**Kick-off: vertical plate clamp, 1 t**

Steel stockholders and fabrication shops want a clamp that hangs on a crane hook and lifts one steel plate by its edge. Their riggers also take upright plates by a side edge and turn them in the air, often alone and with gloves on. We plan 3,000 a year at a works cost of no more than 120 euros.

**Loads**
- 1 t with the plate hanging, the sling leaning up to 20° to any side.
- 0.5 t with the pull along the gripped edge, as when a plate is taken by its side.
- No permanent set at 2 t. Type testing to EN 13155 follows.

**Plate**
- 3 to 20 mm thick and up to 300 HB, without adjustment or loose parts.

**Handling**
- The suspension follows the hook through 90° either way along the plate's edge, at every thickness.
- The clamp stays on the plate when the sling goes slack, and stays open by itself while it is being placed.
- No more than 100 N of hand force to set or release it.
- Mass no more than 6 kg, since it is carried by hand.
- Overall height no more than 350 mm when closed and upright; headroom under the cranes is short.

**Crane hook (given)**
- It needs a clear hole of at least 45 mm, in a part no thicker than 18 mm.

**Surroundings and upkeep**
- Open yards and workshops, with rain, mill scale and grinding dust. Riggers oil their gear.
- Gripping faces wear. A site fitter must be able to change them with hand tools, without cutting or welding.

Please come back with a layout, the load cases behind it, a process for each piece, and a plain list of whatever falls short.

# The design

## What the loads ask

The rated load W is 9.81 kN, and 19.6 kN at 2 t. Two toothed faces share it, so each must hold W/2 by bite alone. A plate taken by its side adds 4.9 kN along the gripped edge. The slot must pass 20 mm plate, yet the jaw must still press on 3 mm.

## Making the load do the gripping

| Choice | Taken | Rejected, and why |
|---|---|---|
| Grip | Toothed cam pulled by the load | Screw: at a bite factor of 0.66 it needs 7.4 kN. An M16 then takes 0.2 × 7.4 × 16 = 24 Nm, or a 240 mm handle at 100 N |
| Suspension | Fork with a hinged eye | Ring in one piece with the fork: 4.9 kN × 171 mm = 839 Nm across the fork's tongue |
| Lock | Over-centre spring beside the load line | The same 88 mm spring in line with the hook: about 430 mm high |
| Side plates | Forged, 5.5 mm with an 11 mm panel | Flat 11 mm plate: 0.43 kg more for each 100 cm² that needs no stiffness |

The eye pulls a fork, the fork a shackle pin, and two links pull up the cam's tail. The toothed arc (radius 38) has its centre 21 mm off the pivot, so the teeth swing out toward the pad as the tail rises.

They touch the plate 27° above the pivot on 3 mm plate and up to 33.6° on thicker plate. A plate that slips down therefore rolls the cam tighter, provided the teeth bite with a factor of tan 33.6° = 0.66. A steeper contact would ask for more bite.

The grip is highest on 3 mm plate. Moments about the pivot from the links' lift, their slant and the plate's drag give (19.2 + 4.4 + 20.7)/20.7 = 2.14 W. That is 21 kN, and 42 kN at 2 t.

## A body that resists being spread

The grip force tries to open the slot. It is 28.5 mm wide, with 8 mm corner radii. The panel runs round it and over the crown. At 2 t the crown section through the guide groove sees about 200 MPa, before the notch effect of the slot's corners.

The shackle pin's ends run in blind grooves 5 mm deep. They take the sideways pull of the slanting links and keep a plain pin in place. A 5.5 mm web could not hold such a groove; the panel leaves 6 mm behind it.

Two body pins and the pad block hold the plates 30 mm apart. The links measure 28.4 mm over their faces, which leaves 1.6 mm for paint and weld pull.

The cam pin is the hardest-worked pin. The slanting links take 0.37 W of the grip, which leaves the pin 1.77 W across and 0.5 W up, or 36 kN at 2 t. Half of that, 18 kN × 16.75 mm on a 15.8 mm shank, gives 779 MPa in bending, with the load taken at mid-bearing. I temper it to a yield above 1,000 MPa.

## Teeth for 300 HB plate

Cam and pad are case-hardened to 59 HRC. The cam's teeth have a 4 mm pitch and are 1.5 mm deep; two cross grooves part them, to hold a pull along the plate's edge. The pad has three sharp rings. It turns in its seat and stands 2 mm proud of the block.

## One lever, two locked positions

A latch would need a notch for every thickness and would stop the cam from following the plate. A spring suits the whole range.

With the lever closed, the spring pulls the links up with about 95 N on an empty jaw (22 mm of stretch at 4.3 N/mm). Its line has passed the lever shaft by 34 to 39°, so the same pull holds the crank against a body pin.

Thrown 172° the other way, the crank's pawl pushes the front link down. It comes to rest 7° past its dead centre, against a lug. The jaw is then 23.9 mm open.

## Following the hook

The fork swings in the plane of the side plates and the eye across it. The eye's hole is 50 mm across in 15 mm plate. The hinge stands 81 mm above the body's top edge when the jaw is empty. On 20 mm plate the fork sinks 23 mm, and the 58 mm left still clear the eye's ears, which reach 56 mm. So the eye swings 90° at every thickness and then stops on the fork. With a fork 25 mm shorter it would land on a side plate at 78° on 6 mm plate, 65° on 12 mm and 44° on 20 mm.

## Materials and processes at 3,000 a year

| Pieces | Material | Process | What it asks of the shape |
|---|---|---|---|
| Side plates | 42CrMo4 | Drop-forge, mill inner face, groove and pocket | 5° draft, 1.5 mm stock on milled faces |
| Fork | 42CrMo4 | Drop-forge, harden and temper, mill | Draft, round inside corners |
| Cam | 16MnCr5 | Drop-forge, mill teeth, ream bore, case-harden | Tooth roots with a cutter's radius |
| Pad | 16MnCr5 | Turn, rings included, case-harden | Bolt head sunk below the teeth |
| Pad block | S355 | Plasma-cut, mill, weld, tap | Weld bevels, locating tenons |
| Body pins | 42CrMo4 | Turn, weld | Shoulders that set the gap |
| Eye, links, crank | 42CrMo4 | Laser-cut, ream or machine holes, harden and temper | One thickness each |
| Cam, link and shackle pins | 42CrMo4 | Turn, harden, grind | Plain shanks |
| Hinge bolt; nut | 42CrMo4; C45 | Turn from hexagon bar | Stock size, 24 mm |
| Lever, grip | S355 | Laser-cut and turn, weld | Spigot and hole |
| Lock shaft; anchors, spacers | C45; S355 | Turn | Soft ends for riveting |
| Lock spring | Spring steel | Coil | A loop at each end |

The body is preheated, welded, and only then hardened, since welding would soften hardened plates beside the seams. The S355 block stays soft, so its thread can be cut after welding.

The cost aim keeps dies to the side plates, fork and cam. The eye, links, crank and lever are flat profiles that need none. Body pins, spring anchors and the 5 mm spring pin are each used twice.

Bought parts are an M6 × 25 screw and its locknut, an M16 washer, and spring pins of 3 × 24 and 5 × 28. The body, fork and eye are powder coated. Most moving steel is blackened and relies on oil.

## Getting the linkage in, and out again

1. Weld pins and block between the plates, ream, tap, harden and coat.
2. Fit the pad, its screw and locknut.
3. Put the riveted crank and shaft through the front plate from inside.
4. Feed cam and links up between the plates, and lower the fork between the links.
5. Push the shackle pin in through a 14 mm hole in the rear plate, and draw the group up.
6. Fit spacers, cam pin, washer and spring pin. The shackle pin's axis now stays at least 16 mm above that of its loading hole.
7. Hook on the spring with the lock open, then pin on the lever.
8. Bolt in the eye, pin the nut, and proof-load.

To change the teeth, a fitter unhooks the spring, removes the cam pin, lowers the linkage with the eye held upright and drives out the shackle pin through a 6.5 mm hole in the front plate. The pad's screw comes out once the cam is gone.

## Check against the brief

| Target | Verdict |
|---|---|
| 1 t, sling leaning 20° | On 20 mm plate, the worst, the fork swings 29° and the eye 90°, so the lean is met. Grip: to be tested |
| 0.5 t along the gripped edge | **Missed** on every plate, for want of grip; once mended, to be tested on 3 mm plate first |
| No set at 2 t; EN 13155 | To be tested. Cam pin 779 MPa; the block's seams are estimated at 270 MPa |
| 3 to 20 mm plate | Met: jaw 0 to 23.9 mm |
| 300 HB plate | Teeth at 59 HRC; bite to be tested |
| Eye follows 90° at every thickness | Met: on 20 mm plate, the worst, 81 − 23 = 58 mm of room for ears that reach 56 mm |
| Stays on when slack | **Missed** on 3 mm plate if the hook block rests on the eye; otherwise to be tested |
| Stays open by itself | Met: 7° past dead centre |
| 100 N hand force | Estimated at 75 N; to be tested |
| 6 kg | Estimated at 5.6 kg; to be weighed |
| 350 mm high | Met: 146 + 97.5 + 95 = 339 mm |
| Hook: 45 mm hole, 18 mm thick | Met: 50 and 15 mm |
| Yard use | Coated or oiled, nothing sealed; to be tested |
| Faces changed with hand tools | Met, though the linkage must come off |
| 120 euros | Not costed; every piece and the welding must be priced before release. Few dies, flat profiles and repeated parts serve it |

The high hinge has its price. The fork's arm in a side pull is 97.5 mm, where the shorter fork would have 72.5 mm, and thick plate goes without the early bracing that would lever the fork outward and keep the cam tight.

The tongue must bear twice the side rating without set: 9.8 kN × 97.5 mm = 956 Nm about the shackle pin. On 3 mm plate the side plates catch the fork's shoulders 20 mm above the pin, and the tongue's end leans on a link 18 mm below it. So 9.8 kN × 77.5 mm × 18/38 = 360 Nm reaches the pin's hole, and the steel beside it, 22 × 16 mm, sees about 380 MPa. I harden and temper the fork to a yield above 700 MPa. One side plate's crown is pushed outward with 30 kN meanwhile; whether it keeps its shape has to be tested.

Other trade-offs:
- Across the plate's face the fork stops at 29° on 20 mm plate, so the clamp is not rated for raising plates that lie flat.
- The eye braces on the fork and not on the body, so the side rating rests on the cam's bite. The spring adds only 0.1 to 0.2 kN of grip, where each face needs 2.45/0.66 = 3.7 kN. Before release, the suspension must turn a pull along the edge into enough lift on the links for that grip, at every thickness. The cam's ridges run along this pull, so the bite must be measured that way beforehand; below 0.66, the grip has to rise.
- The lock is a spring. A push of about 60 N on the eye may free 3 mm plate, so the hook block must not be set down on the clamp. Before release, the lock needs a stepless one-way brake that lets the cam tighten but not open until the lever is thrown; its hold under oil and dust has to be tested, and so has its release within 100 N after a full lift.
- The eye must be held up while the lever is thrown, because a fallen eye lies in its way. That takes both hands of a rigger working alone, so the hinge still needs a detent that keeps the eye up, to be tried with gloves on.
- The front link's toe and part of the spring stand outside the plates, and farther when open. They can nip a glove, and a guard over them has yet to be designed.

## What could still let a plate fall

The model that follows has neither the lift from a side pull nor the brake. Both hold up release, since a plate can drop without them. Mass, height and hand force must then be estimated afresh.

design.py (build123d, millimetres) builds the pieces and their assembly, and ends with product, the parts list, where each made piece names the folder of its shop programs. Its other words: bodies: what moves as one, the first standing still; joins: how the copies of a body hold; joints: a tree, each at 0 in the pose drawn; after: joints that move first; holds_by: the pair that keeps a setting, or hand, or load; stops: copies that meet at the end of a range; loops: pins that close a linkage; springs: their two ends; order: each copy with the way it comes from, and how far; show: about six seconds of the product at work; stands: false if it is held, hung or bolted down; along: threaded on before the wire is fixed; carries: the load of its use; yearly: how many are made in a year; spec: the ratings, loads, sizes and flows of such a product; turn: leaves its place by turning; aside: pushed off its place meanwhile.

FILE: design.py
"""Vertical plate lifting clamp, 1 t, for plate of 0 to 23 mm, with a hinged eye and a lever lock."""

from math import acos, asin, atan2, degrees, radians, sin, tan

from build123d import *


def polar(radius, angle):
    return Vector(radius, 0).rotate(Axis.Z, angle)


def bearing(v):
    return degrees(atan2(v.Y, v.X))


# Places on the body are seen from the front: across from the shackle's axis, and up from the cam leg's tip.
# An outline is a ring of arcs (centre, radius), anticlockwise, joined by tangents; a negative radius is hollow.

# Body
GAP, WEB, PANEL = 30, 5.5, 11  # between the side plates; their thickness, plain and at the raised panel
DRAFT, FLANK, EDGE_R, FLANK_R = 5, 34, 1.5, 2.5
STOCK = 1.5  # on forged faces that are machined
SLOT_LEFT, SLOT_RIGHT, SLOT_TOP, SLOT_R = -27.5, 1, 83, 8
PLATE = [((SLOT_LEFT - 3, 21), 3), ((SLOT_LEFT + SLOT_R, SLOT_TOP - SLOT_R), -SLOT_R),  # pad leg and slot
         ((SLOT_RIGHT - SLOT_R, SLOT_TOP - SLOT_R), -SLOT_R), ((SLOT_RIGHT + 15, 23), 15), ((26, 24), 24), ((30.5, 10), 10),  # cam leg
         ((19.5, 82), 62.5), ((47, 90), 35.5), ((45, 112), 29), ((19, 119.5), 43), ((-20.5, 119.5), 43), ((-24.5, 57), 39)]  # back and top
NECK, BROW, BROW_END = 27.5, 149, 156  # the panel's half width over the guide groove, and where it spreads again
PANEL_FOOT = [((-15, -10), 0), ((40.5, -10), 0), ((4.5, 77), 36), ((NECK + 8, 108.5), -8), ((NECK + 4, BROW - 4), -4),
              ((70, BROW_END), 0), ((70, 180), 0), ((-70, 180), 0), ((-70, BROW_END), 0), ((-NECK - 4, BROW - 4), -4),
              ((-NECK - 8, 120), -8), ((-21, 75), 39), ((-15, 34), 0)]
BODY_PINS = [Vector(-41.5, 127.5), Vector(42, 130)]
BODY_PIN_D, SPIGOT_D, SPIGOT_L, COLLAR_D, COLLAR_H = 18, 15, 9.5, 24, 1.5
WELD_BEVEL, BLOCK_BEVEL = 3, 4  # round the body pins, and along the pad block's back, notch and foot; their beads are left undrawn
BOSS_D, BOSS_TOP = 27.5, 11.8  # under the lever, whose end play it sets
SHACKLE, SHACKLE_D = Vector(0, 146), 14
GROOVE_W, GROOVE_DEPTH, OVERRUN = 14.6, 5, 2  # guides the shackle pin, and runs on so that the cam can tighten on thin sheet
DRIFT, DRIFT_D = Vector(0, 101), 6.5
LOADING_D = 14  # behind the drift hole, below the stroke
PLAY = 0.2  # off each pin, for bores that are hardened after reaming
SIDE_PLAY = 0.4  # to each side plate, for the coat and the welds' pull

# Pad
BLOCK_W, BLOCK_TOP, NOTCH_TOP, NOTCH_R, PAD_Z = 35, 111, 71, 4, 46
BLOCK_BOTTOM, NOTCH_W, STEP, BLOCK_WALL = 30, 10.5, 76, 12
TENON, TENON_L, TENON_W, TENON_H = Vector(-39, 60), 26, 12, 2.5  # sets the block in a pocket of each plate for welding
SEAT_D, SEAT_DEPTH, NUT_SEAT_D, NUT_SEAT = 25, 10.5, 18, 24  # both seats' floors, from the jaw face
PAD_D = SEAT_D - 2 * PLAY  # it still turns once the block is welded in
PAD_H, PAD_FLOOR, PAD_HOLE_D, PAD_CORNER_R = 12.5, 3, 6.6, 0.5
RINGS, RING_PITCH, RING_DEPTH = 4, 2.3, 1.1  # V-grooves that leave three sharp rings
PAD_BOLT_D, PAD_BOLT_L, PAD_HEAD_D, PAD_HEAD_H = 6, 25, 10, 6  # ISO 4762 M6

# Cam
PIVOT, PIVOT_D, PIVOT_HEAD_D, PIVOT_HEAD_H = Vector(19, 28.5), 16, 21, 3
CAM_T, ARC, ARC_R = 15, Vector(-6.5, 20), 38  # the teeth touch 24 to 33 degrees above the pivot, so a plate that slips rolls them tighter
TEETH, FIRST_TOOTH, TOOTH_STEP, TOOTH_DEPTH, TOOTH_FLANK = 18, 168, 6, 1.5, 35
ROOT_R = 1.6  # the roots of the teeth take an end mill's radius
CROSS_CUT_W, CROSS_CUT_PITCH, CROSS_CUT_R = 1.5, 5.5, 10  # two grooves part the teeth, to hold a pull along the plate's edge
TAIL, TAIL_ANGLE, TAIL_R, LINK_PIN_D = 22.5, 40, 11.5, 12
CAM_OPEN, CAM_STOP = 74, 77  # degrees: locked 24 mm open, and at the end of a 28 mm stroke
CAM = [(ARC, ARC_R + STOCK), ((0, 0), 19), (polar(TAIL, TAIL_ANGLE), TAIL_R), (ARC + polar(ARC_R - 2.3, 163.5), 4)]
CAM_MILLED = [(ARC, ARC_R), ((45, -1), 0), ((45, 50), 0), ((-32, 50), 0)]
SPACER_D, SPACER_BORE, WASHER_T, END_PLAY = 20, 16.5, 3, 1

# Links
HEAD_R, TOE, TOE_R = 17, Vector(62.5, 37), 6.5
LINK_T, LINK_GAP = 6, 16.4
LINK_PIN = PIVOT + polar(TAIL, TAIL_ANGLE)
LINK_L = (SHACKLE - LINK_PIN).length

# Lock
SHAFT, SHAFT_D = Vector(65, 92), 16
LEVER_T, LEVER_GAP, HUB_R, ARM_R, KNEE, TIP = 10, 1.5, 15, 10, Vector(-14, 35), Vector(-41, 55)
LEVER = [((0, 0), HUB_R), (KNEE, ARM_R + 0.5), (TIP, ARM_R), (KNEE + (-14.5, -11), -7)]
GRIP_D, GRIP_L = 16, 33
GRIP_SPIGOT_D = 10
LEVER_TURN, LEVER_STOP, PAST_CENTRE = 172, 173.5, 7  # degrees: locked open, pressed on to the stop, and the pawl past its dead centre
LUG, LUG_R = 80, 2  # degrees that the ledge's lug reaches round the pawl's tip, and its radius
PAWL_L, PAWL_R, CRANK_HUB_R, CRANK_GAP = 39.5, 5, 10, 0.3
STUB_D, STUB_FLATS, STUB_HEAD_D = 14, 10, 16.5  # the shaft's end, riveted flush into the crank
ANCHOR, HEEL = polar(27, 29.5), polar(35, 9.5)  # on the crank; locked closed, it lies about 39 degrees past the spring's dead centre
CRANK = [((0, 0), CRANK_HUB_R), ((14, 14), 26), ((PAWL_L, 0), PAWL_R), (HEEL, PAWL_R), (polar(37.5, 23), -3), (ANCHOR, 6)]
ANCHOR_D, ANCHOR_L, NECK_D, NECK_W, ANCHOR_HEAD_D, ANCHOR_HEAD_H = 10, 9.8, 7, 3.5, 12, 2.5
RIVET_D, RIVET_HEAD_D = 6, 9
WIRE, SPRING_D, COILS = 2.6, 21, 17.5  # pulls 95 N on an empty jaw, 200 N on 23 mm plate, 40 N locked open
SPRING_FREE = 65.5  # where it would pull nothing: it is wound shut at 73.5, with 35 N of initial tension

# Fork and eye
LEAN, TILT = 5.5, 5
FORK_T, FORK_GAP, FORK_W, HORN_TOP, CHEEK_R, RIDGE, ROOF = 28, 17, 37, 53, 3.2, 51.7, 28
TONGUE_T, RECESS_R, SHOULDER = 16, 17.6, 11
HINGE, THREAD_D, HEX, HEX_H, HEX_BEVEL = 97.5, 16, 24, 10, 30  # high enough for the eye to clear the side plates on 20 mm plate
HINGE_D, SHANK_L, THREAD_PITCH, RELIEF_D, RELIEF_W = 17, FORK_W + 0.3, 1.5, 13.7, 2  # the nut seats on the shank, clear of the cheek
BOLT_CROSS_D = 4.5  # lets the nut's spring pin pass when the nut is backed off by up to half a turn to meet it
FORK = [((0, 0), 18), ((54, 13.5), -33.5), ((33, 44.5), 3), ((33, HORN_TOP - 3), 3), ((23, HORN_TOP + 3), -3),  # tongue and horn
        ((20, 120), 0), ((5.5, 120), 0), ((2.5, 58), -3)]  # cheek
EYE_T, EYE_EDGE_R, HOOK_D, HOOK = 15, 2, 50, Vector(0, 48.5)  # the hole takes a 1 t crane hook
EYE = [((0, 30), 54.5), ((48.5, 23), 7.5), ((52.5, 37), -6), (HOOK, 46.5)]
SMALL_PIN_D, LARGE_PIN_D = 3, 5  # spring pins, ISO 8752
SPRUNG = 0.04  # a spring pin is 0.3 to 0.6 over its hole when free, and is drawn as driven in


def linkage(turn):
    """With the cam turned open so far: the link pin's place and the links' slant."""
    pin = PIVOT + polar(TAIL, TAIL_ANGLE - turn)
    return pin, degrees(asin(pin.X / LINK_L))


def on_link(place, turn):
    """The point of the closed link that lies at this place of the body once the cam is turned open so far."""
    pin, slant = linkage(turn)
    return LINK_PIN + (place - pin).rotate(Axis.Z, SLANT - slant)


SLANT = linkage(0)[1]
STRUT, REACH = BODY_PINS[1] - SHAFT, BODY_PIN_D / 2 + PAWL_R  # locked closed, the crank's heel lies against this body pin
PAWL_CLOSED = bearing(STRUT) - bearing(HEEL) - degrees(acos((STRUT.length**2 + HEEL.length**2 - REACH**2) / (2 * STRUT.length * HEEL.length)))
CRANK_PIN = SHAFT + ANCHOR.rotate(Axis.Z, PAWL_CLOSED)
SPRING_L = (CRANK_PIN - TOE).length + NECK_D + WIRE
CROSS_PIN = bearing(KNEE) + 90  # the way of the lever's spring pin
OUTSIDE = GAP / 2 + PANEL
GROOVE_BOTTOM, GROOVE_TOP = DRIFT - (0, 1), SHACKLE + (0, OVERRUN)
SHAFT_L = CRANK_GAP + PANEL + LEVER_GAP + LEVER_T
PIVOT_L, PIVOT_CROSS = 2 * OUTSIDE + 13, 2 * OUTSIDE + WASHER_T + END_PLAY + LARGE_PIN_D / 2
SHAFT_CROSS, BOLT_CROSS = LINK_T + SHAFT_L - LEVER_T / 2, SHANK_L + HEX_H / 2 + THREAD_PITCH / 4
PAD_X, POCKET_DEPTH = SLOT_LEFT - SEAT_DEPTH, TENON_H + 1


def outline(arcs):
    arcs = [(Vector(centre), radius) for centre, radius in arcs]
    with BuildSketch() as sketch:
        with BuildLine():
            lines = []
            for (a, ra), (b, rb) in zip(arcs, arcs[1:] + arcs[:1]):
                out = bearing(b - a) - degrees(acos((ra - rb) / (b - a).length))
                lines.append(Line(a + polar(ra, out), b + polar(rb, out)))
            for before, after, (_, radius) in zip(lines[-1:] + lines, lines, arcs):
                if radius:
                    TangentArc(before @ 1, after @ 0, tangent=before % 1)
        make_face()
    return sketch.sketch


def mirrored(arcs):
    """The arcs of a right half, followed by those of the left."""
    return arcs + [((-Vector(centre).X, Vector(centre).Y), radius) for centre, radius in arcs[::-1] if Vector(centre).X]


def drafted(arcs, height, angle=DRAFT):
    with BuildPart() as prism:
        extrude(outline(arcs), height, dir=(0, 0, 1))
        draft(prism.faces() - prism.faces().filter_by(Plane.XY), Plane.XY, angle)
    return prism.part


def rim(part):
    """The edges along the top of a die's drafted walls."""
    walls = [f for f in part.faces() if f.bounding_box().min.Z < 0.01 and abs(f.normal_at().Z - sin(radians(DRAFT))) < 0.001]
    edges = [e for f in walls for e in f.edges()]
    return [e for e in edges if edges.count(e) == 1 and e.bounding_box().max.Z > 1]


def turned(steps, bevel=0.5):
    """A round piece along z from 0: steps of (diameter, length), chamfered at both ends."""
    with BuildPart() as piece:
        z = 0
        for diameter, length in steps:
            with Locations((0, 0, z)):
                Cylinder(diameter / 2, length, align=(Align.CENTER, Align.CENTER, Align.MIN))
            z += length
        ends = piece.edges().filter_by(GeomType.CIRCLE).group_by(Axis.Z)
        chamfer(ends[0] + ends[-1], bevel)
    return piece.part


def cross_hole(diameter, z, angle=0):
    with Locations(Pos(0, 0, z) * Rot(0, 0, angle) * Rot(0, 90, 0)):
        Hole(diameter / 2)


def rivet_hole(place):
    with Locations((place.X, place.Y, LINK_T)):
        CounterSinkHole(RIVET_D / 2, RIVET_HEAD_D / 2, counter_sink_angle=90)


def plate_forging(boss):
    """A side plate above its inner face, before it is machined."""
    with BuildPart() as plate:
        with BuildSketch():
            Rectangle(400, 400)
        extrude(amount=WEB)
        with Locations((0, 0, WEB)):
            add(drafted(PANEL_FOOT, PANEL - WEB, FLANK))
        flanks = [f for f in plate.faces() if abs(f.normal_at().Z - sin(radians(FLANK))) < 0.001]
        fillet([e for f in flanks for e in f.edges() if e.bounding_box().size.Z < 0.01], FLANK_R)
        add(drafted(PLATE, PANEL + 1), mode=Mode.INTERSECT)
        fillet(rim(plate.part), EDGE_R)
        with Locations([(p.X, p.Y, WEB) for p in BODY_PINS]):
            Cone(COLLAR_D / 2, SPIGOT_D / 2 + WELD_BEVEL + 0.5, COLLAR_H, align=(Align.CENTER, Align.CENTER, Align.MIN))
        if boss:
            with Locations((SHAFT.X, SHAFT.Y, WEB)):
                Cone(BOSS_D / 2, BOSS_D / 2 - 1, BOSS_TOP - WEB, align=(Align.CENTER, Align.CENTER, Align.MIN))
            fillet(plate.edges(Select.LAST).filter_by(GeomType.CIRCLE), EDGE_R)
    return plate.part


def side_plate(boss, holes):
    with BuildPart() as plate:
        add(plate_forging(boss))
        with BuildSketch():
            SlotCenterPoint((GROOVE_BOTTOM + GROOVE_TOP) / 2, GROOVE_TOP, GROOVE_W)
        extrude(amount=GROOVE_DEPTH, mode=Mode.SUBTRACT)
        with BuildSketch(), Locations(TENON):
            SlotOverall(TENON_L + PLAY, TENON_W + PLAY, rotation=90)
        extrude(amount=POCKET_DEPTH, mode=Mode.SUBTRACT)
        with Locations([(p.X, p.Y, WEB + COLLAR_H) for p in BODY_PINS]):
            CounterSinkHole(SPIGOT_D / 2, SPIGOT_D / 2 + WELD_BEVEL, counter_sink_angle=90)
        for place, diameter in [(PIVOT, PIVOT_D), *holes]:
            with Locations(place):
                Hole(diameter / 2)
    return plate.part


def make_front_plate():
    return side_plate(True, [(DRIFT, DRIFT_D), (SHAFT, SHAFT_D)])


def make_rear_plate():
    return mirror(side_plate(False, [(DRIFT, LOADING_D)]), Plane.XY)  # its outer face is like the front plate's


def make_body_pin():
    spigot = (SPIGOT_D - PLAY, SPIGOT_L)
    return turned([spigot, (BODY_PIN_D, GAP), spigot], 0.8)


def notch_outline():
    with BuildSketch() as notch, Locations((NOTCH_TOP - PAD_Z, NOTCH_W - BLOCK_W)):
        RectangleRounded(BLOCK_TOP, BLOCK_W, NOTCH_R, align=Align.MAX)
    return notch.sketch


def block_outline():
    with BuildSketch() as side:
        with Locations((BLOCK_BOTTOM - PAD_Z, 0)):
            RectangleRounded(BLOCK_TOP - BLOCK_BOTTOM, BLOCK_W, EDGE_R, align=(Align.MIN, Align.MAX))
        add(notch_outline(), mode=Mode.SUBTRACT)
        with Locations((STEP - PAD_Z, BLOCK_WALL - BLOCK_W)):
            RectangleRounded(BLOCK_TOP, BLOCK_W, NOTCH_R, align=Align.MIN, mode=Mode.SUBTRACT)
    return side.sketch


def tenon_outline():
    with BuildSketch() as tenon, Locations((TENON.Y - PAD_Z, TENON.X - SLOT_LEFT)):
        SlotOverall(TENON_L, TENON_W)
    return tenon.sketch


def make_pad_block():
    """The pad's axis is z, and the face toward the jaw is at 0."""
    with BuildPart() as block:
        extrude(Plane.YZ * block_outline(), GAP / 2, both=True)
        extrude(Plane.YZ * tenon_outline(), GAP / 2 + TENON_H, both=True)
        with BuildSketch(Plane.XZ), Locations([(way * GAP / 2, -BLOCK_W) for way in (-1, 1)]):
            RegularPolygon(BLOCK_BEVEL, 4)
        extrude(amount=BLOCK_TOP, both=True, mode=Mode.SUBTRACT)
        with BuildSketch(), Locations([(way * GAP / 2, BLOCK_BOTTOM - PAD_Z) for way in (-1, 1)]):  # the foot's bevels
            RegularPolygon(BLOCK_BEVEL, 4)
        extrude(amount=-BLOCK_W, mode=Mode.SUBTRACT)
        notch_bevel = extrude(Plane.YZ.offset(GAP / 2 - BLOCK_BEVEL) * notch_outline(), BLOCK_BEVEL, taper=-45, mode=Mode.SUBTRACT)
        mirror(notch_bevel, Plane.YZ, mode=Mode.SUBTRACT)
        CounterBoreHole(PAD_BOLT_D / 2, SEAT_D / 2, SEAT_DEPTH)
        with BuildSketch(Plane.XY.offset(-NUT_SEAT)):
            Circle(NUT_SEAT_D / 2)
        extrude(amount=-NOTCH_W, mode=Mode.SUBTRACT)
    return block.part


def make_pad():
    with BuildPart() as pad:
        Cylinder(PAD_D / 2, PAD_H, align=(Align.CENTER, Align.CENTER, Align.MIN))
        chamfer(pad.edges().sort_by(Axis.Z)[0], 0.5)
        with BuildSketch(Plane.XZ):
            with Locations([(radius, PAD_H) for radius in ring_radii()]):
                RegularPolygon(RING_DEPTH, 4)
        revolve(mode=Mode.SUBTRACT)
        with Locations((0, 0, PAD_H)):
            CounterBoreHole(PAD_HOLE_D / 2, PAD_HEAD_D / 2 + PAD_CORNER_R, PAD_H - PAD_FLOOR)
        fillet(pad.edges().filter_by_position(Axis.Z, PAD_FLOOR - 0.1, PAD_FLOOR + 0.1).sort_by(Edge.length)[-1], PAD_CORNER_R)
    return pad.part


def ring_radii():
    return [PAD_D / 2 - RING_PITCH * k for k in range(RINGS)]


def gullet():
    """The gap between two teeth, on the x axis of the toothed arc."""
    root = Vector(ARC_R - TOOTH_DEPTH + ROOT_R, 0)
    mouth = [(root + polar(ROOT_R, way * (90 + TOOTH_FLANK)) + polar(2.5, way * TOOTH_FLANK), 0) for way in (-1, 1)]
    return outline([(root, ROOT_R), *mouth])


def cross_cut():
    """The middle of the round-ended slot that grooves the teeth."""
    with BuildLine() as path:
        CenterArc(ARC, ARC_R - TOOTH_DEPTH + CROSS_CUT_R, FIRST_TOOTH - TOOTH_STEP, TEETH * TOOTH_STEP)
    return path.edge()


def make_cam():
    with BuildPart() as cam:
        add(drafted(CAM, CAM_T / 2))
        mirror(about=Plane.XY)
        with BuildSketch():
            add(outline(CAM_MILLED))
            with Locations(ARC), PolarLocations(0, TEETH, FIRST_TOOTH, TEETH * TOOTH_STEP):
                add(gullet(), mode=Mode.SUBTRACT)
        extrude(amount=CAM_T, both=True, mode=Mode.INTERSECT)
        with BuildSketch(*[Plane.XY.offset(way * CROSS_CUT_PITCH / 2) for way in (-1, 1)]):
            SlotArc(cross_cut(), 2 * CROSS_CUT_R)
        extrude(amount=CROSS_CUT_W / 2, both=True, mode=Mode.SUBTRACT)
        Hole(PIVOT_D / 2)
        with Locations(LINK_PIN - PIVOT):
            Hole(LINK_PIN_D / 2)
    return cam.part


def make_cam_pin():
    with BuildPart() as pin:
        add(turned([(PIVOT_HEAD_D, PIVOT_HEAD_H), (PIVOT_D - PLAY, PIVOT_L)], 0.6))
        cross_hole(LARGE_PIN_D, PIVOT_HEAD_H + PIVOT_CROSS)  # a washer and a spring pin hold it behind the body
    return pin.part


def make_cam_spacer():
    with BuildPart() as spacer:
        Cylinder(SPACER_D / 2, (GAP - CAM_T) / 2 - SIDE_PLAY, align=(Align.CENTER, Align.CENTER, Align.MIN))
        Hole(SPACER_BORE / 2)
    return spacer.part


def ledge():
    """The front link's toe, and the flat ledge that the pawl presses on; locked open, its tip lies past dead centre, against a lug."""
    seat = on_link(SHAFT + polar(PAWL_L, PAWL_CLOSED - LEVER_TURN), CAM_OPEN)
    down = PAWL_CLOSED - LEVER_TURN + PAST_CENTRE + SLANT - linkage(CAM_OPEN)[1]
    corner = seat + polar(PAWL_R + 4, down) + polar(7, down + 90)
    lug = seat + polar(PAWL_R + LUG_R, down - LUG) + polar(LUG_R, down - LUG - 90)
    return [(TOE, TOE_R), ((99, 45), -26), (corner, 4), (seat, -PAWL_R), (lug, LUG_R), ((52, 100), -19)]  # above the toe


def link_outline(front):
    along, left = polar(1, 90 + SLANT), polar(1, 180 + SLANT)
    neck = [(SHACKLE - along * 21 + left * side, -12) for side in (-22, 22)]
    stop = (on_link(PIVOT, CAM_STOP) + left, -SPACER_D / 2 - 1)  # meets the cam spacer, fully open
    back = ledge() if front else [(LINK_PIN + along * 22 - left * 5, 11)]
    return [(LINK_PIN, TAIL_R), *back, neck[0], (SHACKLE, HEAD_R), neck[1], stop]


def link(front):
    """About the link pin, as it lies in the closed clamp."""
    with BuildPart() as bar:
        extrude(Pos(-LINK_PIN) * outline(link_outline(front)), LINK_T, dir=(0, 0, 1))
        Hole(LINK_PIN_D / 2)
        with Locations(SHACKLE - LINK_PIN):
            Hole(SHACKLE_D / 2)
        if front:
            rivet_hole(TOE - LINK_PIN)
    return bar.part


def make_front_link():
    return link(True)


def make_rear_link():
    return link(False)

def make_link_pin():
    return turned([(LINK_PIN_D - PLAY, GAP - 2 * SIDE_PLAY)])


def make_shackle_pin():
    return turned([(SHACKLE_D - PLAY, GAP + 2 * GROOVE_DEPTH - 0.6)])


def anchor_steps():
    return [(ANCHOR_D, ANCHOR_L), (NECK_D, NECK_W), (ANCHOR_HEAD_D, ANCHOR_HEAD_H)]


def make_spring_anchor():
    """As riveted, with the countersunk head at 0."""
    with BuildPart() as anchor:
        add(turned([(RIVET_D, LINK_T), *anchor_steps()]))
        Cone(RIVET_HEAD_D / 2, RIVET_D / 2, (RIVET_HEAD_D - RIVET_D) / 2, align=(Align.CENTER, Align.CENTER, Align.MIN))
    return anchor.part


def crank_outline():
    with BuildSketch() as stub:
        Circle(STUB_D / 2)
        Rectangle(STUB_FLATS, STUB_D, mode=Mode.INTERSECT)
    return outline(CRANK) - stub.sketch


def stub_head():
    return Solid.make_cone(STUB_HEAD_D / 2, STUB_FLATS / 2 - 0.5, (STUB_HEAD_D - STUB_FLATS) / 2 + 0.5)

def make_lock_crank():
    with BuildPart() as crank:
        extrude(crank_outline(), LINK_T, dir=(0, 0, 1))
        add(stub_head(), mode=Mode.SUBTRACT)
        rivet_hole(ANCHOR)
    return crank.part


def lock_shaft_blank(tail, play):
    """Before riveting; the stub stands proud of the crank by its tail."""
    with BuildPart() as shaft:
        add(Pos(0, 0, -tail) * turned([(STUB_D - play, LINK_T + tail), (SHAFT_D - PLAY, SHAFT_L)]))
        with BuildSketch(Plane.XY.offset(LINK_T)), GridLocations(STUB_FLATS - play + SHAFT_D, 0, 2, 1):
            Rectangle(SHAFT_D, SHAFT_D)
        extrude(amount=-LINK_T - tail, mode=Mode.SUBTRACT)
        cross_hole(LARGE_PIN_D, SHAFT_CROSS, CROSS_PIN - PAWL_CLOSED)
    return shaft.part


def make_lock_shaft():
    """As riveted, with the countersunk head at 0."""
    with BuildPart() as shaft:
        add([lock_shaft_blank(0, 0), stub_head()])
    return shaft.part


def make_lever():
    with BuildPart() as lever:
        extrude(outline(LEVER), LEVER_T, dir=(0, 0, 1))
        Hole(SHAFT_D / 2)
        with Locations(TIP):
            Hole(GRIP_SPIGOT_D / 2)
        cross_hole(LARGE_PIN_D, LEVER_T / 2, CROSS_PIN)
    return lever.part


def make_grip():
    return turned([(GRIP_SPIGOT_D - PLAY, LEVER_T / 2), (GRIP_D, GRIP_L)], 0.8)


def make_lock_spring():
    loop = (SPRING_D - WIRE) / 2
    with BuildPart() as spring:
        with BuildSketch(Plane.XY.offset(1.5 * loop)):
            Circle(SPRING_D / 2)
            Circle(SPRING_D / 2 - WIRE, mode=Mode.SUBTRACT)
        extrude(amount=SPRING_L - 3 * loop)
        with Locations((0, 0, loop), (0, 0, SPRING_L - loop)):
            Torus(loop, WIRE / 2 - 0.05, rotation=(90, 0, 0))
        Cylinder(SPRING_D, SPRING_L, align=(Align.CENTER, Align.CENTER, Align.MIN), mode=Mode.INTERSECT)
    return spring.part


def fork_forging():
    """The half above the parting."""
    top, thin = FORK_T / 2, TONGUE_T / 2 + STOCK
    with BuildPart() as fork:
        add(drafted(mirrored(FORK), top + 1))
        tip = ((HINGE - 1, -1.5), top + 1.5)  # a cheek's round end keeps its draft down to the parting
        side = [((-30, -top), 0), tip, ((SHOULDER, top - 4), 4), ((-1, thin + 6), -6), ((-30, thin), 0)]
        extrude(Plane.YZ * outline(side), FORK_W + 5, both=True, mode=Mode.INTERSECT)
        fillet(rim(fork.part), EDGE_R)
    return fork.part


def make_fork():
    with BuildPart() as fork:
        add(fork_forging())
        with BuildSketch(Plane.XY.offset(TONGUE_T / 2)):  # room for a link's head
            Circle(RECESS_R)
            with Locations((0, SHOULDER)):
                Rectangle(2 * FORK_W, FORK_W, align=(Align.CENTER, Align.MAX))
        extrude(amount=FORK_T, mode=Mode.SUBTRACT)
        with BuildSketch(Plane.YZ):  # the gap for the eye, with a roof that its ears land on at 90 degrees
            Polygon((RIDGE - FORK_T * tan(radians(ROOF)), FORK_T), (RIDGE, 0), (2 * HINGE, 0), (2 * HINGE, FORK_T), align=None)
        extrude(amount=FORK_GAP / 2, both=True, mode=Mode.SUBTRACT)
        with BuildSketch():  # seats of bolt head and nut
            with Locations([(way * FORK_W, HORN_TOP + 0.2) for way in (-1, 1)]):
                RectangleRounded(FORK_W, HINGE, CHEEK_R, align=(Align.CENTER, Align.MIN))
        extrude(amount=FORK_T, mode=Mode.SUBTRACT)
        mirror(about=Plane.XY)
        Hole(SHACKLE_D / 2)
        with Locations(Plane.YZ * Pos(HINGE, 0)):
            Hole(HINGE_D / 2)
    return fork.part


def make_eye():
    with BuildPart() as eye:
        with BuildSketch():
            add(outline(mirrored(EYE)))
            with Locations(HOOK):
                Circle(HOOK_D / 2, mode=Mode.SUBTRACT)
        extrude(amount=EYE_T)
        fillet(eye.edges().filter_by(Plane.XY), EYE_EDGE_R)
        Hole(HINGE_D / 2)
    return eye.part


def hexagon(across, height):
    with BuildPart() as head:
        with BuildSketch():
            RegularPolygon(across / 2, 6, major_radius=False)
        extrude(amount=height)
        with BuildSketch(Plane.XZ):
            face, run = across / 2 - 0.5, across / 4
            drop = run * tan(radians(HEX_BEVEL))
            Polygon((0, 0), (face, 0), (face + run, drop), (face + run, height - drop), (face, height), (0, height), align=None)
        revolve(mode=Mode.INTERSECT)
    return head.part


def make_hinge_bolt():
    """A fitted bolt, M16 x 1.5; the head bears at 0."""
    with BuildPart() as bolt:
        with Locations((0, 0, -HEX_H)):
            add(hexagon(HEX, HEX_H))
            add(turned([(HINGE_D - PLAY, HEX_H + SHANK_L), (RELIEF_D, RELIEF_W), (THREAD_D, HEX_H - RELIEF_W)], 1))
        cross_hole(BOLT_CROSS_D, BOLT_CROSS, 90)
    return bolt.part


def make_hinge_nut():
    """A low nut: the bolt works in shear, and the nut only keeps it in."""
    with BuildPart() as nut:
        add(hexagon(HEX, HEX_H))
        Hole(THREAD_D / 2)
        cross_hole(SMALL_PIN_D, HEX_H / 2, 90)
    return nut.part


def make_spring_pin(diameter, length):
    """ISO 8752, along x about its middle."""
    with BuildPart() as pin:
        with BuildSketch(Plane.YZ):
            Circle((diameter + SPRUNG) / 2)
            Circle(diameter * 0.3, mode=Mode.SUBTRACT)
            Rectangle(diameter, diameter / 8, align=(Align.MIN, Align.CENTER), mode=Mode.SUBTRACT)
        extrude(amount=length / 2, both=True)
    return pin.part


def make_pad_bolt():
    with BuildPart() as bolt:
        with Locations((0, 0, -PAD_BOLT_L)):
            add(turned([(PAD_BOLT_D, PAD_BOLT_L), (PAD_HEAD_D, PAD_HEAD_H)], 0.6))
        with BuildSketch(Plane.XY.offset(PAD_HEAD_H)):
            RegularPolygon(2.5, 6, major_radius=False)
        extrude(amount=-3.3, mode=Mode.SUBTRACT)
    return bolt.part


def make_pad_nut():
    with BuildPart() as nut:
        add(hexagon(10, 5.2))
        add(Pos(0, 0, 3) * turned([(9.4, 4)], 0.7))
        Hole(PAD_BOLT_D / 2)
    return nut.part


def make_washer():
    with BuildPart() as washer:
        Cylinder(15, WASHER_T, align=(Align.CENTER, Align.CENTER, Align.MIN))
        Hole(8.5)
    return washer.part


def spot(place, y=0):
    return [place.X, y, place.Y]


def facing(place, y, turn=0):
    """Stands a piece on the body, with its z toward the front."""
    return Pos(*spot(place, y)) * Rot(90, 0, 0) * Rot(0, 0, turn)


ORIGIN = Vector(0, 0)
ON_PAD = Pos(PAD_X, 0, PAD_Z) * Rot(90, 90, 0)
ON_FORK = facing(SHACKLE, 0, -LEAN)
ON_HINGE = ON_FORK * Pos(0, HINGE) * Rot(0, -90, 0)
LEVER_Y, CRANK_Y = -OUTSIDE - LEVER_GAP, CRANK_GAP + LINK_T - GAP / 2
SPRING_Y = (CRANK_Y - LINK_GAP / 2) / 2 + ANCHOR_L + NECK_W / 2
PULL = (CRANK_PIN - TOE).normalized()
SPRING_END = spot(TOE - PULL * (NECK_D + WIRE) / 2, SPRING_Y)

if __name__ == "__main__":
    body_pin, spacer, anchor = make_body_pin(), make_cam_spacer(), make_spring_anchor()
    small_pin, large_pin = make_spring_pin(SMALL_PIN_D, HEX), make_spring_pin(LARGE_PIN_D, 28)
    assembly = Compound(children=[
        facing(ORIGIN, -GAP / 2) * make_front_plate(),  # Front plate-1
        facing(ORIGIN, GAP / 2) * make_rear_plate(),  # Rear plate-1
        *[facing(place, GAP / 2 + SPIGOT_L) * body_pin for place in BODY_PINS],  # Body pin
        ON_PAD * Pos(0, 0, SEAT_DEPTH) * make_pad_block(),  # Pad block-1
        ON_PAD * make_pad(),  # Pad-1
        ON_PAD * Pos(0, 0, PAD_FLOOR + 0.1) * make_pad_bolt(),  # Pad bolt-1
        ON_PAD * Pos(0, 0, SEAT_DEPTH - NUT_SEAT) * Rot(180, 0, 0) * make_pad_nut(),  # Pad nut-1
        facing(PIVOT, 0) * make_cam(),  # Cam-1
        facing(PIVOT, -OUTSIDE - PIVOT_HEAD_H) * Rot(180, 0, 0) * make_cam_pin(),  # Cam pin-1
        *[facing(PIVOT, y) * spacer for y in (-(CAM_T + SIDE_PLAY) / 2, (GAP - SIDE_PLAY) / 2)],  # Cam spacer
        facing(PIVOT, OUTSIDE + WASHER_T) * make_washer(),  # Washer-1
        facing(PIVOT, PIVOT_CROSS - OUTSIDE) * large_pin,  # Large spring pin-1
        facing(LINK_PIN, -LINK_GAP / 2) * make_front_link(),  # Front link-1
        facing(LINK_PIN, LINK_GAP / 2 + LINK_T) * make_rear_link(),  # Rear link-1
        facing(LINK_PIN, GAP / 2 - SIDE_PLAY) * make_link_pin(),  # Link pin-1
        facing(TOE, -LINK_GAP / 2 - LINK_T) * Rot(180, 0, 0) * anchor,  # Spring anchor-1
        facing(SHACKLE, GAP / 2 + GROOVE_DEPTH - 0.3) * make_shackle_pin(),  # Shackle pin-1
        ON_FORK * make_fork(),  # Fork-1
        ON_HINGE * Pos(0, 0, -EYE_T / 2) * Rot(0, 0, TILT) * make_eye(),  # Eye-1
        ON_HINGE * Pos(0, 0, -SHANK_L / 2) * Rot(0, 0, 90) * make_hinge_bolt(),  # Hinge bolt-1
        ON_HINGE * Pos(0, 0, SHANK_L / 2) * Rot(0, 0, 90) * make_hinge_nut(),  # Hinge nut-1
        ON_HINGE * Pos(0, 0, (SHANK_L + HEX_H) / 2) * small_pin,  # Small spring pin-1
        facing(SHAFT, CRANK_Y, PAWL_CLOSED) * make_lock_shaft(),  # Lock shaft-1
        facing(SHAFT, CRANK_Y, PAWL_CLOSED) * make_lock_crank(),  # Lock crank-1
        facing(CRANK_PIN, CRANK_Y - LINK_T) * Rot(180, 0, 0) * anchor,  # Spring anchor-2
        facing(SHAFT, LEVER_Y) * make_lever(),  # Lever-1
        facing(SHAFT + TIP, LEVER_Y - LEVER_T / 2) * make_grip(),  # Grip-1
        facing(SHAFT, LEVER_Y - LEVER_T / 2, CROSS_PIN) * large_pin,  # Large spring pin-2
        Pos(*SPRING_END) * Rot(0, 90 - bearing(PULL), 0) * make_lock_spring(),  # Lock spring-1
    ])

RATING = 9810
# The swing is that of an empty jaw, since a plate draws the fork down. The eye stops on the fork's roof, and clears the body on plate of up to 20 mm.
SWING, FOLD = [-69, 54.5], [TILT - 90, TILT + 90]
# Lever and jaw: the pawl meets the ledge, drives it down, passes dead centre and settles against the lug.
THROW = [(0, 0), (103, 0), (150, 66), (159, 75), (168, 75), (LEVER_TURN, CAM_OPEN)]
THERE_AND_BACK = THROW + THROW[-2::-1]
ORANGE, BLACK = "#f4690f paint", "blackened steel"
S355, CRMO, CASE, C45 = "structural steel S355", "alloy steel 42CrMo4", "case-hardening steel 16MnCr5", "steel C45"
MADE = {"Front plate": (CRMO, ORANGE), "Rear plate": (CRMO, ORANGE), "Body pin": (CRMO, ORANGE), "Pad block": (S355, ORANGE),
        "Pad": (CASE, BLACK), "Cam": (CASE, BLACK), "Cam pin": (CRMO, BLACK), "Cam spacer": (S355, BLACK),
        "Front link": (CRMO, BLACK), "Rear link": (CRMO, BLACK), "Link pin": (CRMO, BLACK), "Shackle pin": (CRMO, BLACK),
        "Fork": (CRMO, ORANGE), "Eye": (CRMO, ORANGE), "Hinge bolt": (CRMO, BLACK), "Hinge nut": (C45, BLACK),
        "Lock shaft": (C45, BLACK), "Lock crank": (CRMO, BLACK), "Spring anchor": (S355, BLACK), "Lever": (S355, BLACK),
        "Grip": (S355, BLACK), "Lock spring": ("spring steel", BLACK)}
RIGHT, LEFT, BACK, FRONT, UP, DOWN = [1, 0, 0], [-1, 0, 0], [0, 1, 0], [0, -1, 0], [0, 0, 1], [0, 0, -1]
ACROSS = spot(polar(1, -LEAN))
PLATES, STRUTS = ["Front plate-1", "Rear plate-1"], ["Body pin-1", "Body pin-2", "Pad block-1"]
PAD_SET, CRANK_SET = ["Pad-1", "Pad bolt-1", "Pad nut-1"], ["Lock crank-1", "Lock shaft-1", "Spring anchor-2"]
MORE = {name: {"threads": [{"male": male, "d": THREAD_D, "pitch": THREAD_PITCH, "from": [0, 0, start], "to": [0, 0, end]}]}
        for name, male, start, end in (("Hinge bolt", True, SHANK_L + RELIEF_W, SHANK_L + HEX_H), ("Hinge nut", False, 0, HEX_H))}
MORE |= {name: {"set": True} for name in ("Spring anchor", "Lock shaft")}
product = {
    "name": "Vertical plate lifting clamp, 1 t",
    "yearly": 3000,
    "pieces": {
        **{name: {"folder": name.lower().replace(" ", "_"), "material": material, "finish": finish, **MORE.get(name, {})}
           for name, (material, finish) in MADE.items()},
        "Pad bolt": {"bought": "ISO4762 M6x25", "finish": BLACK},
        "Pad nut": {"bought": "ISO7040 M6", "finish": "zinc steel"},
        "Washer": {"bought": "ISO7089 M16", "finish": BLACK},
        "Small spring pin": {"bought": "spring pin ISO 8752 3x24", "material": "spring steel", "finish": BLACK},
        "Large spring pin": {"bought": "spring pin ISO 8752 5x28", "material": "spring steel", "finish": BLACK},
    },
    "bodies": {
        "frame": ["Front plate-1"],
        "cam": ["Cam-1"],
        "links": ["Front link-1", "Rear link-1", "Link pin-1", "Spring anchor-1"],  # the link pin floats between the plates
        "shackle pin": ["Shackle pin-1"],
        "fork": ["Fork-1"],
        "hinge bolt": ["Hinge bolt-1", "Hinge nut-1", "Small spring pin-1"],
        "eye": ["Eye-1"],
        "lever": ["Lever-1", "Grip-1", *CRANK_SET, "Large spring pin-2"],
        "pad": ["Pad-1"],
        "cam pin": ["Cam pin-1", "Large spring pin-1"],
    },
    "joins": [
        *[[plate, strut, "weld"] for plate in PLATES for strut in STRUTS],  # MAG into the bevels, preheated; then hardened and tempered as one
        ["Grip-1", "Lever-1", "weld"],  # a plug weld from behind the lever
        ["Lock shaft-1", "Lock crank-1", "stake"],  # its flats carry the torque and set the lever's angle
        ["Spring anchor-1", "Front link-1", "stake"],
        ["Spring anchor-2", "Lock crank-1", "stake"],
        ["Large spring pin-1", "Cam pin-1", "press"],
        *[["Large spring pin-2", other, "press"] for other in ("Lever-1", "Lock shaft-1")],
        ["Small spring pin-1", "Hinge nut-1", "press"],
    ],
    "joints": [
        {"name": "lever", "type": "hinge", "on": "frame", "moves": "lever", "at": spot(SHAFT, -OUTSIDE), "axis": BACK, "range": [0, LEVER_STOP],
         "after": {"jaw": CAM_STOP}},
        {"name": "jaw", "type": "hinge", "on": "frame", "moves": "cam", "at": spot(PIVOT), "axis": BACK, "range": [0, CAM_STOP]},
        {"name": "cam pin", "type": "hinge", "on": "frame", "moves": "cam pin", "at": spot(PIVOT), "axis": BACK},
        {"name": "links", "type": "hinge", "on": "cam", "moves": "links", "at": spot(LINK_PIN), "axis": BACK},
        {"name": "shackle pin", "type": "hinge", "on": "links", "moves": "shackle pin", "at": spot(SHACKLE), "axis": BACK},
        {"name": "swing", "type": "hinge", "on": "links", "moves": "fork", "at": spot(SHACKLE), "axis": BACK, "range": SWING, "holds_by": "load"},
        {"name": "eye", "type": "hinge", "on": "fork", "moves": "eye", "at": ON_HINGE.position, "axis": ACROSS, "range": FOLD, "holds_by": "load"},
        {"name": "hinge bolt", "type": "hinge", "on": "fork", "moves": "hinge bolt", "at": ON_HINGE.position, "axis": ACROSS},
        {"name": "pad", "type": "hinge", "on": "frame", "moves": "pad", "at": ON_PAD.position, "axis": RIGHT},
    ],
    "loops": [{"between": ["frame", "shackle pin"], "type": "slot", "at": spot(SHACKLE), "axis": BACK, "along": UP}],
    "stops": [
        {"joint": "lever", "at": 0, "between": ["Lock crank-1", "Body pin-2"]},
        {"joint": "lever", "at": LEVER_STOP, "between": ["Lock crank-1", "Front link-1"]},
        {"joint": "jaw", "at": 0, "between": ["Cam-1", "Pad-1"]},
        {"joint": "jaw", "at": CAM_STOP, "between": ["Front link-1", "Cam spacer-1"]},
        *[{"joint": "swing", "at": end, "between": ["Fork-1", strut]} for end, strut in zip(SWING, STRUTS)],
        *[{"joint": "eye", "at": end, "between": ["Eye-1", "Fork-1"]} for end in FOLD],
    ],
    "springs": [{"copy": "Lock spring-1", "to": ["lever", spot(CRANK_PIN, SPRING_Y)],  # the hooks swivel on their anchors
                 "from": ["links", spot(CRANK_PIN - PULL * SPRING_L, SPRING_Y)]}],
    "order": [
        {"put": ["Rear plate-1"]},
        {"put": STRUTS, "from": FRONT, "travel": 40},
        {"put": ["Front plate-1"], "from": FRONT, "travel": 30},
        {"put": ["Pad-1"], "from": RIGHT, "travel": 130},
        {"put": ["Pad bolt-1"], "from": RIGHT, "travel": 150},
        {"put": ["Pad nut-1"], "from": LEFT, "travel": 30},
        {"group": "crank", "steps": [
            {"put": ["Lock crank-1"]},
            {"put": ["Lock shaft-1"], "from": FRONT, "travel": 10},
            {"put": ["Spring anchor-2"], "from": BACK, "travel": 15}]},
        {"put": ["@crank"], "turn": {"at": spot(SHAFT), "axis": BACK, "angle": bearing(CRANK_PIN - SHAFT)},
         "path": [[0, SHAFT_L, 0], [50, 0, 0]]},  # turned so that the anchor passes outside the rear plate
        {"group": "linkage", "steps": [
            {"put": ["Front link-1"]},
            {"put": ["Spring anchor-1", "Link pin-1"], "from": BACK, "travel": 35},
            {"put": ["Cam-1"], "from": BACK, "travel": 35},
            {"put": ["Rear link-1"], "from": BACK, "travel": 20}]},
        {"put": ["@linkage"], "from": DOWN, "travel": 170},
        {"put": ["Fork-1"], "from": UP, "travel": 50},
        {"put": ["Shackle pin-1"], "from": BACK, "travel": 50,  # while fork and linkage lie down at the loading hole
         "aside": {copy: spot(SHACKLE - DRIFT) for copy in PLATES + STRUTS + PAD_SET + CRANK_SET}},
        {"put": ["Cam spacer-1", "Cam spacer-2"], "from": DOWN, "travel": 45},
        {"put": ["Cam pin-1"], "from": FRONT, "travel": 75},
        {"put": ["Washer-1"], "from": BACK, "travel": 20},
        {"put": ["Large spring pin-1"], "from": RIGHT, "travel": 80},
        {"put": ["Lock spring-1"], "from": RIGHT, "travel": 40},  # hooked on while locked open, when it is shortest
        {"group": "handle", "steps": [{"put": ["Lever-1"]}, {"put": ["Grip-1"], "from": FRONT, "travel": 15}]},
        {"put": ["@handle"], "from": FRONT, "travel": 20},
        {"put": ["Large spring pin-2"], "from": spot(polar(-1, CROSS_PIN)), "travel": 40},
        {"put": ["Eye-1"], "from": spot(polar(1, 90 - LEAN)), "travel": 50},
        {"put": ["Hinge bolt-1"], "from": ACROSS, "travel": 70},
        {"put": ["Hinge nut-1"], "from": spot(polar(-1, -LEAN)), "travel": 30},
        {"put": ["Small spring pin-1"], "from": FRONT, "travel": 35},
    ],
    "show": [
        *[{"move": {"lever": lever, "jaw": jaw}, "seconds": abs(lever - before) / 90, "steady": True}
          for (before, _), (lever, jaw) in zip(THERE_AND_BACK, THERE_AND_BACK[1:])],
        {"move": {"eye": 70}, "seconds": 0.8},
        {"move": {"eye": -50}, "seconds": 1},
        {"move": {"eye": 0}, "seconds": 0.6},
    ],
    "stands": False,  # it hangs on the crane's hook
    "carries": [{"on": ["Pad-1", "Cam-1"], "newtons": RATING}, {"on": ["Eye-1"], "newtons": RATING, "way": UP}],
    "spec": {"size": [None, None, 338], "grams": 5650,
             "loads": [{"joint": "lever", "newtons": 300}, {"on": "Eye-1", "newtons": RATING / 2, "way": BACK}]},
}
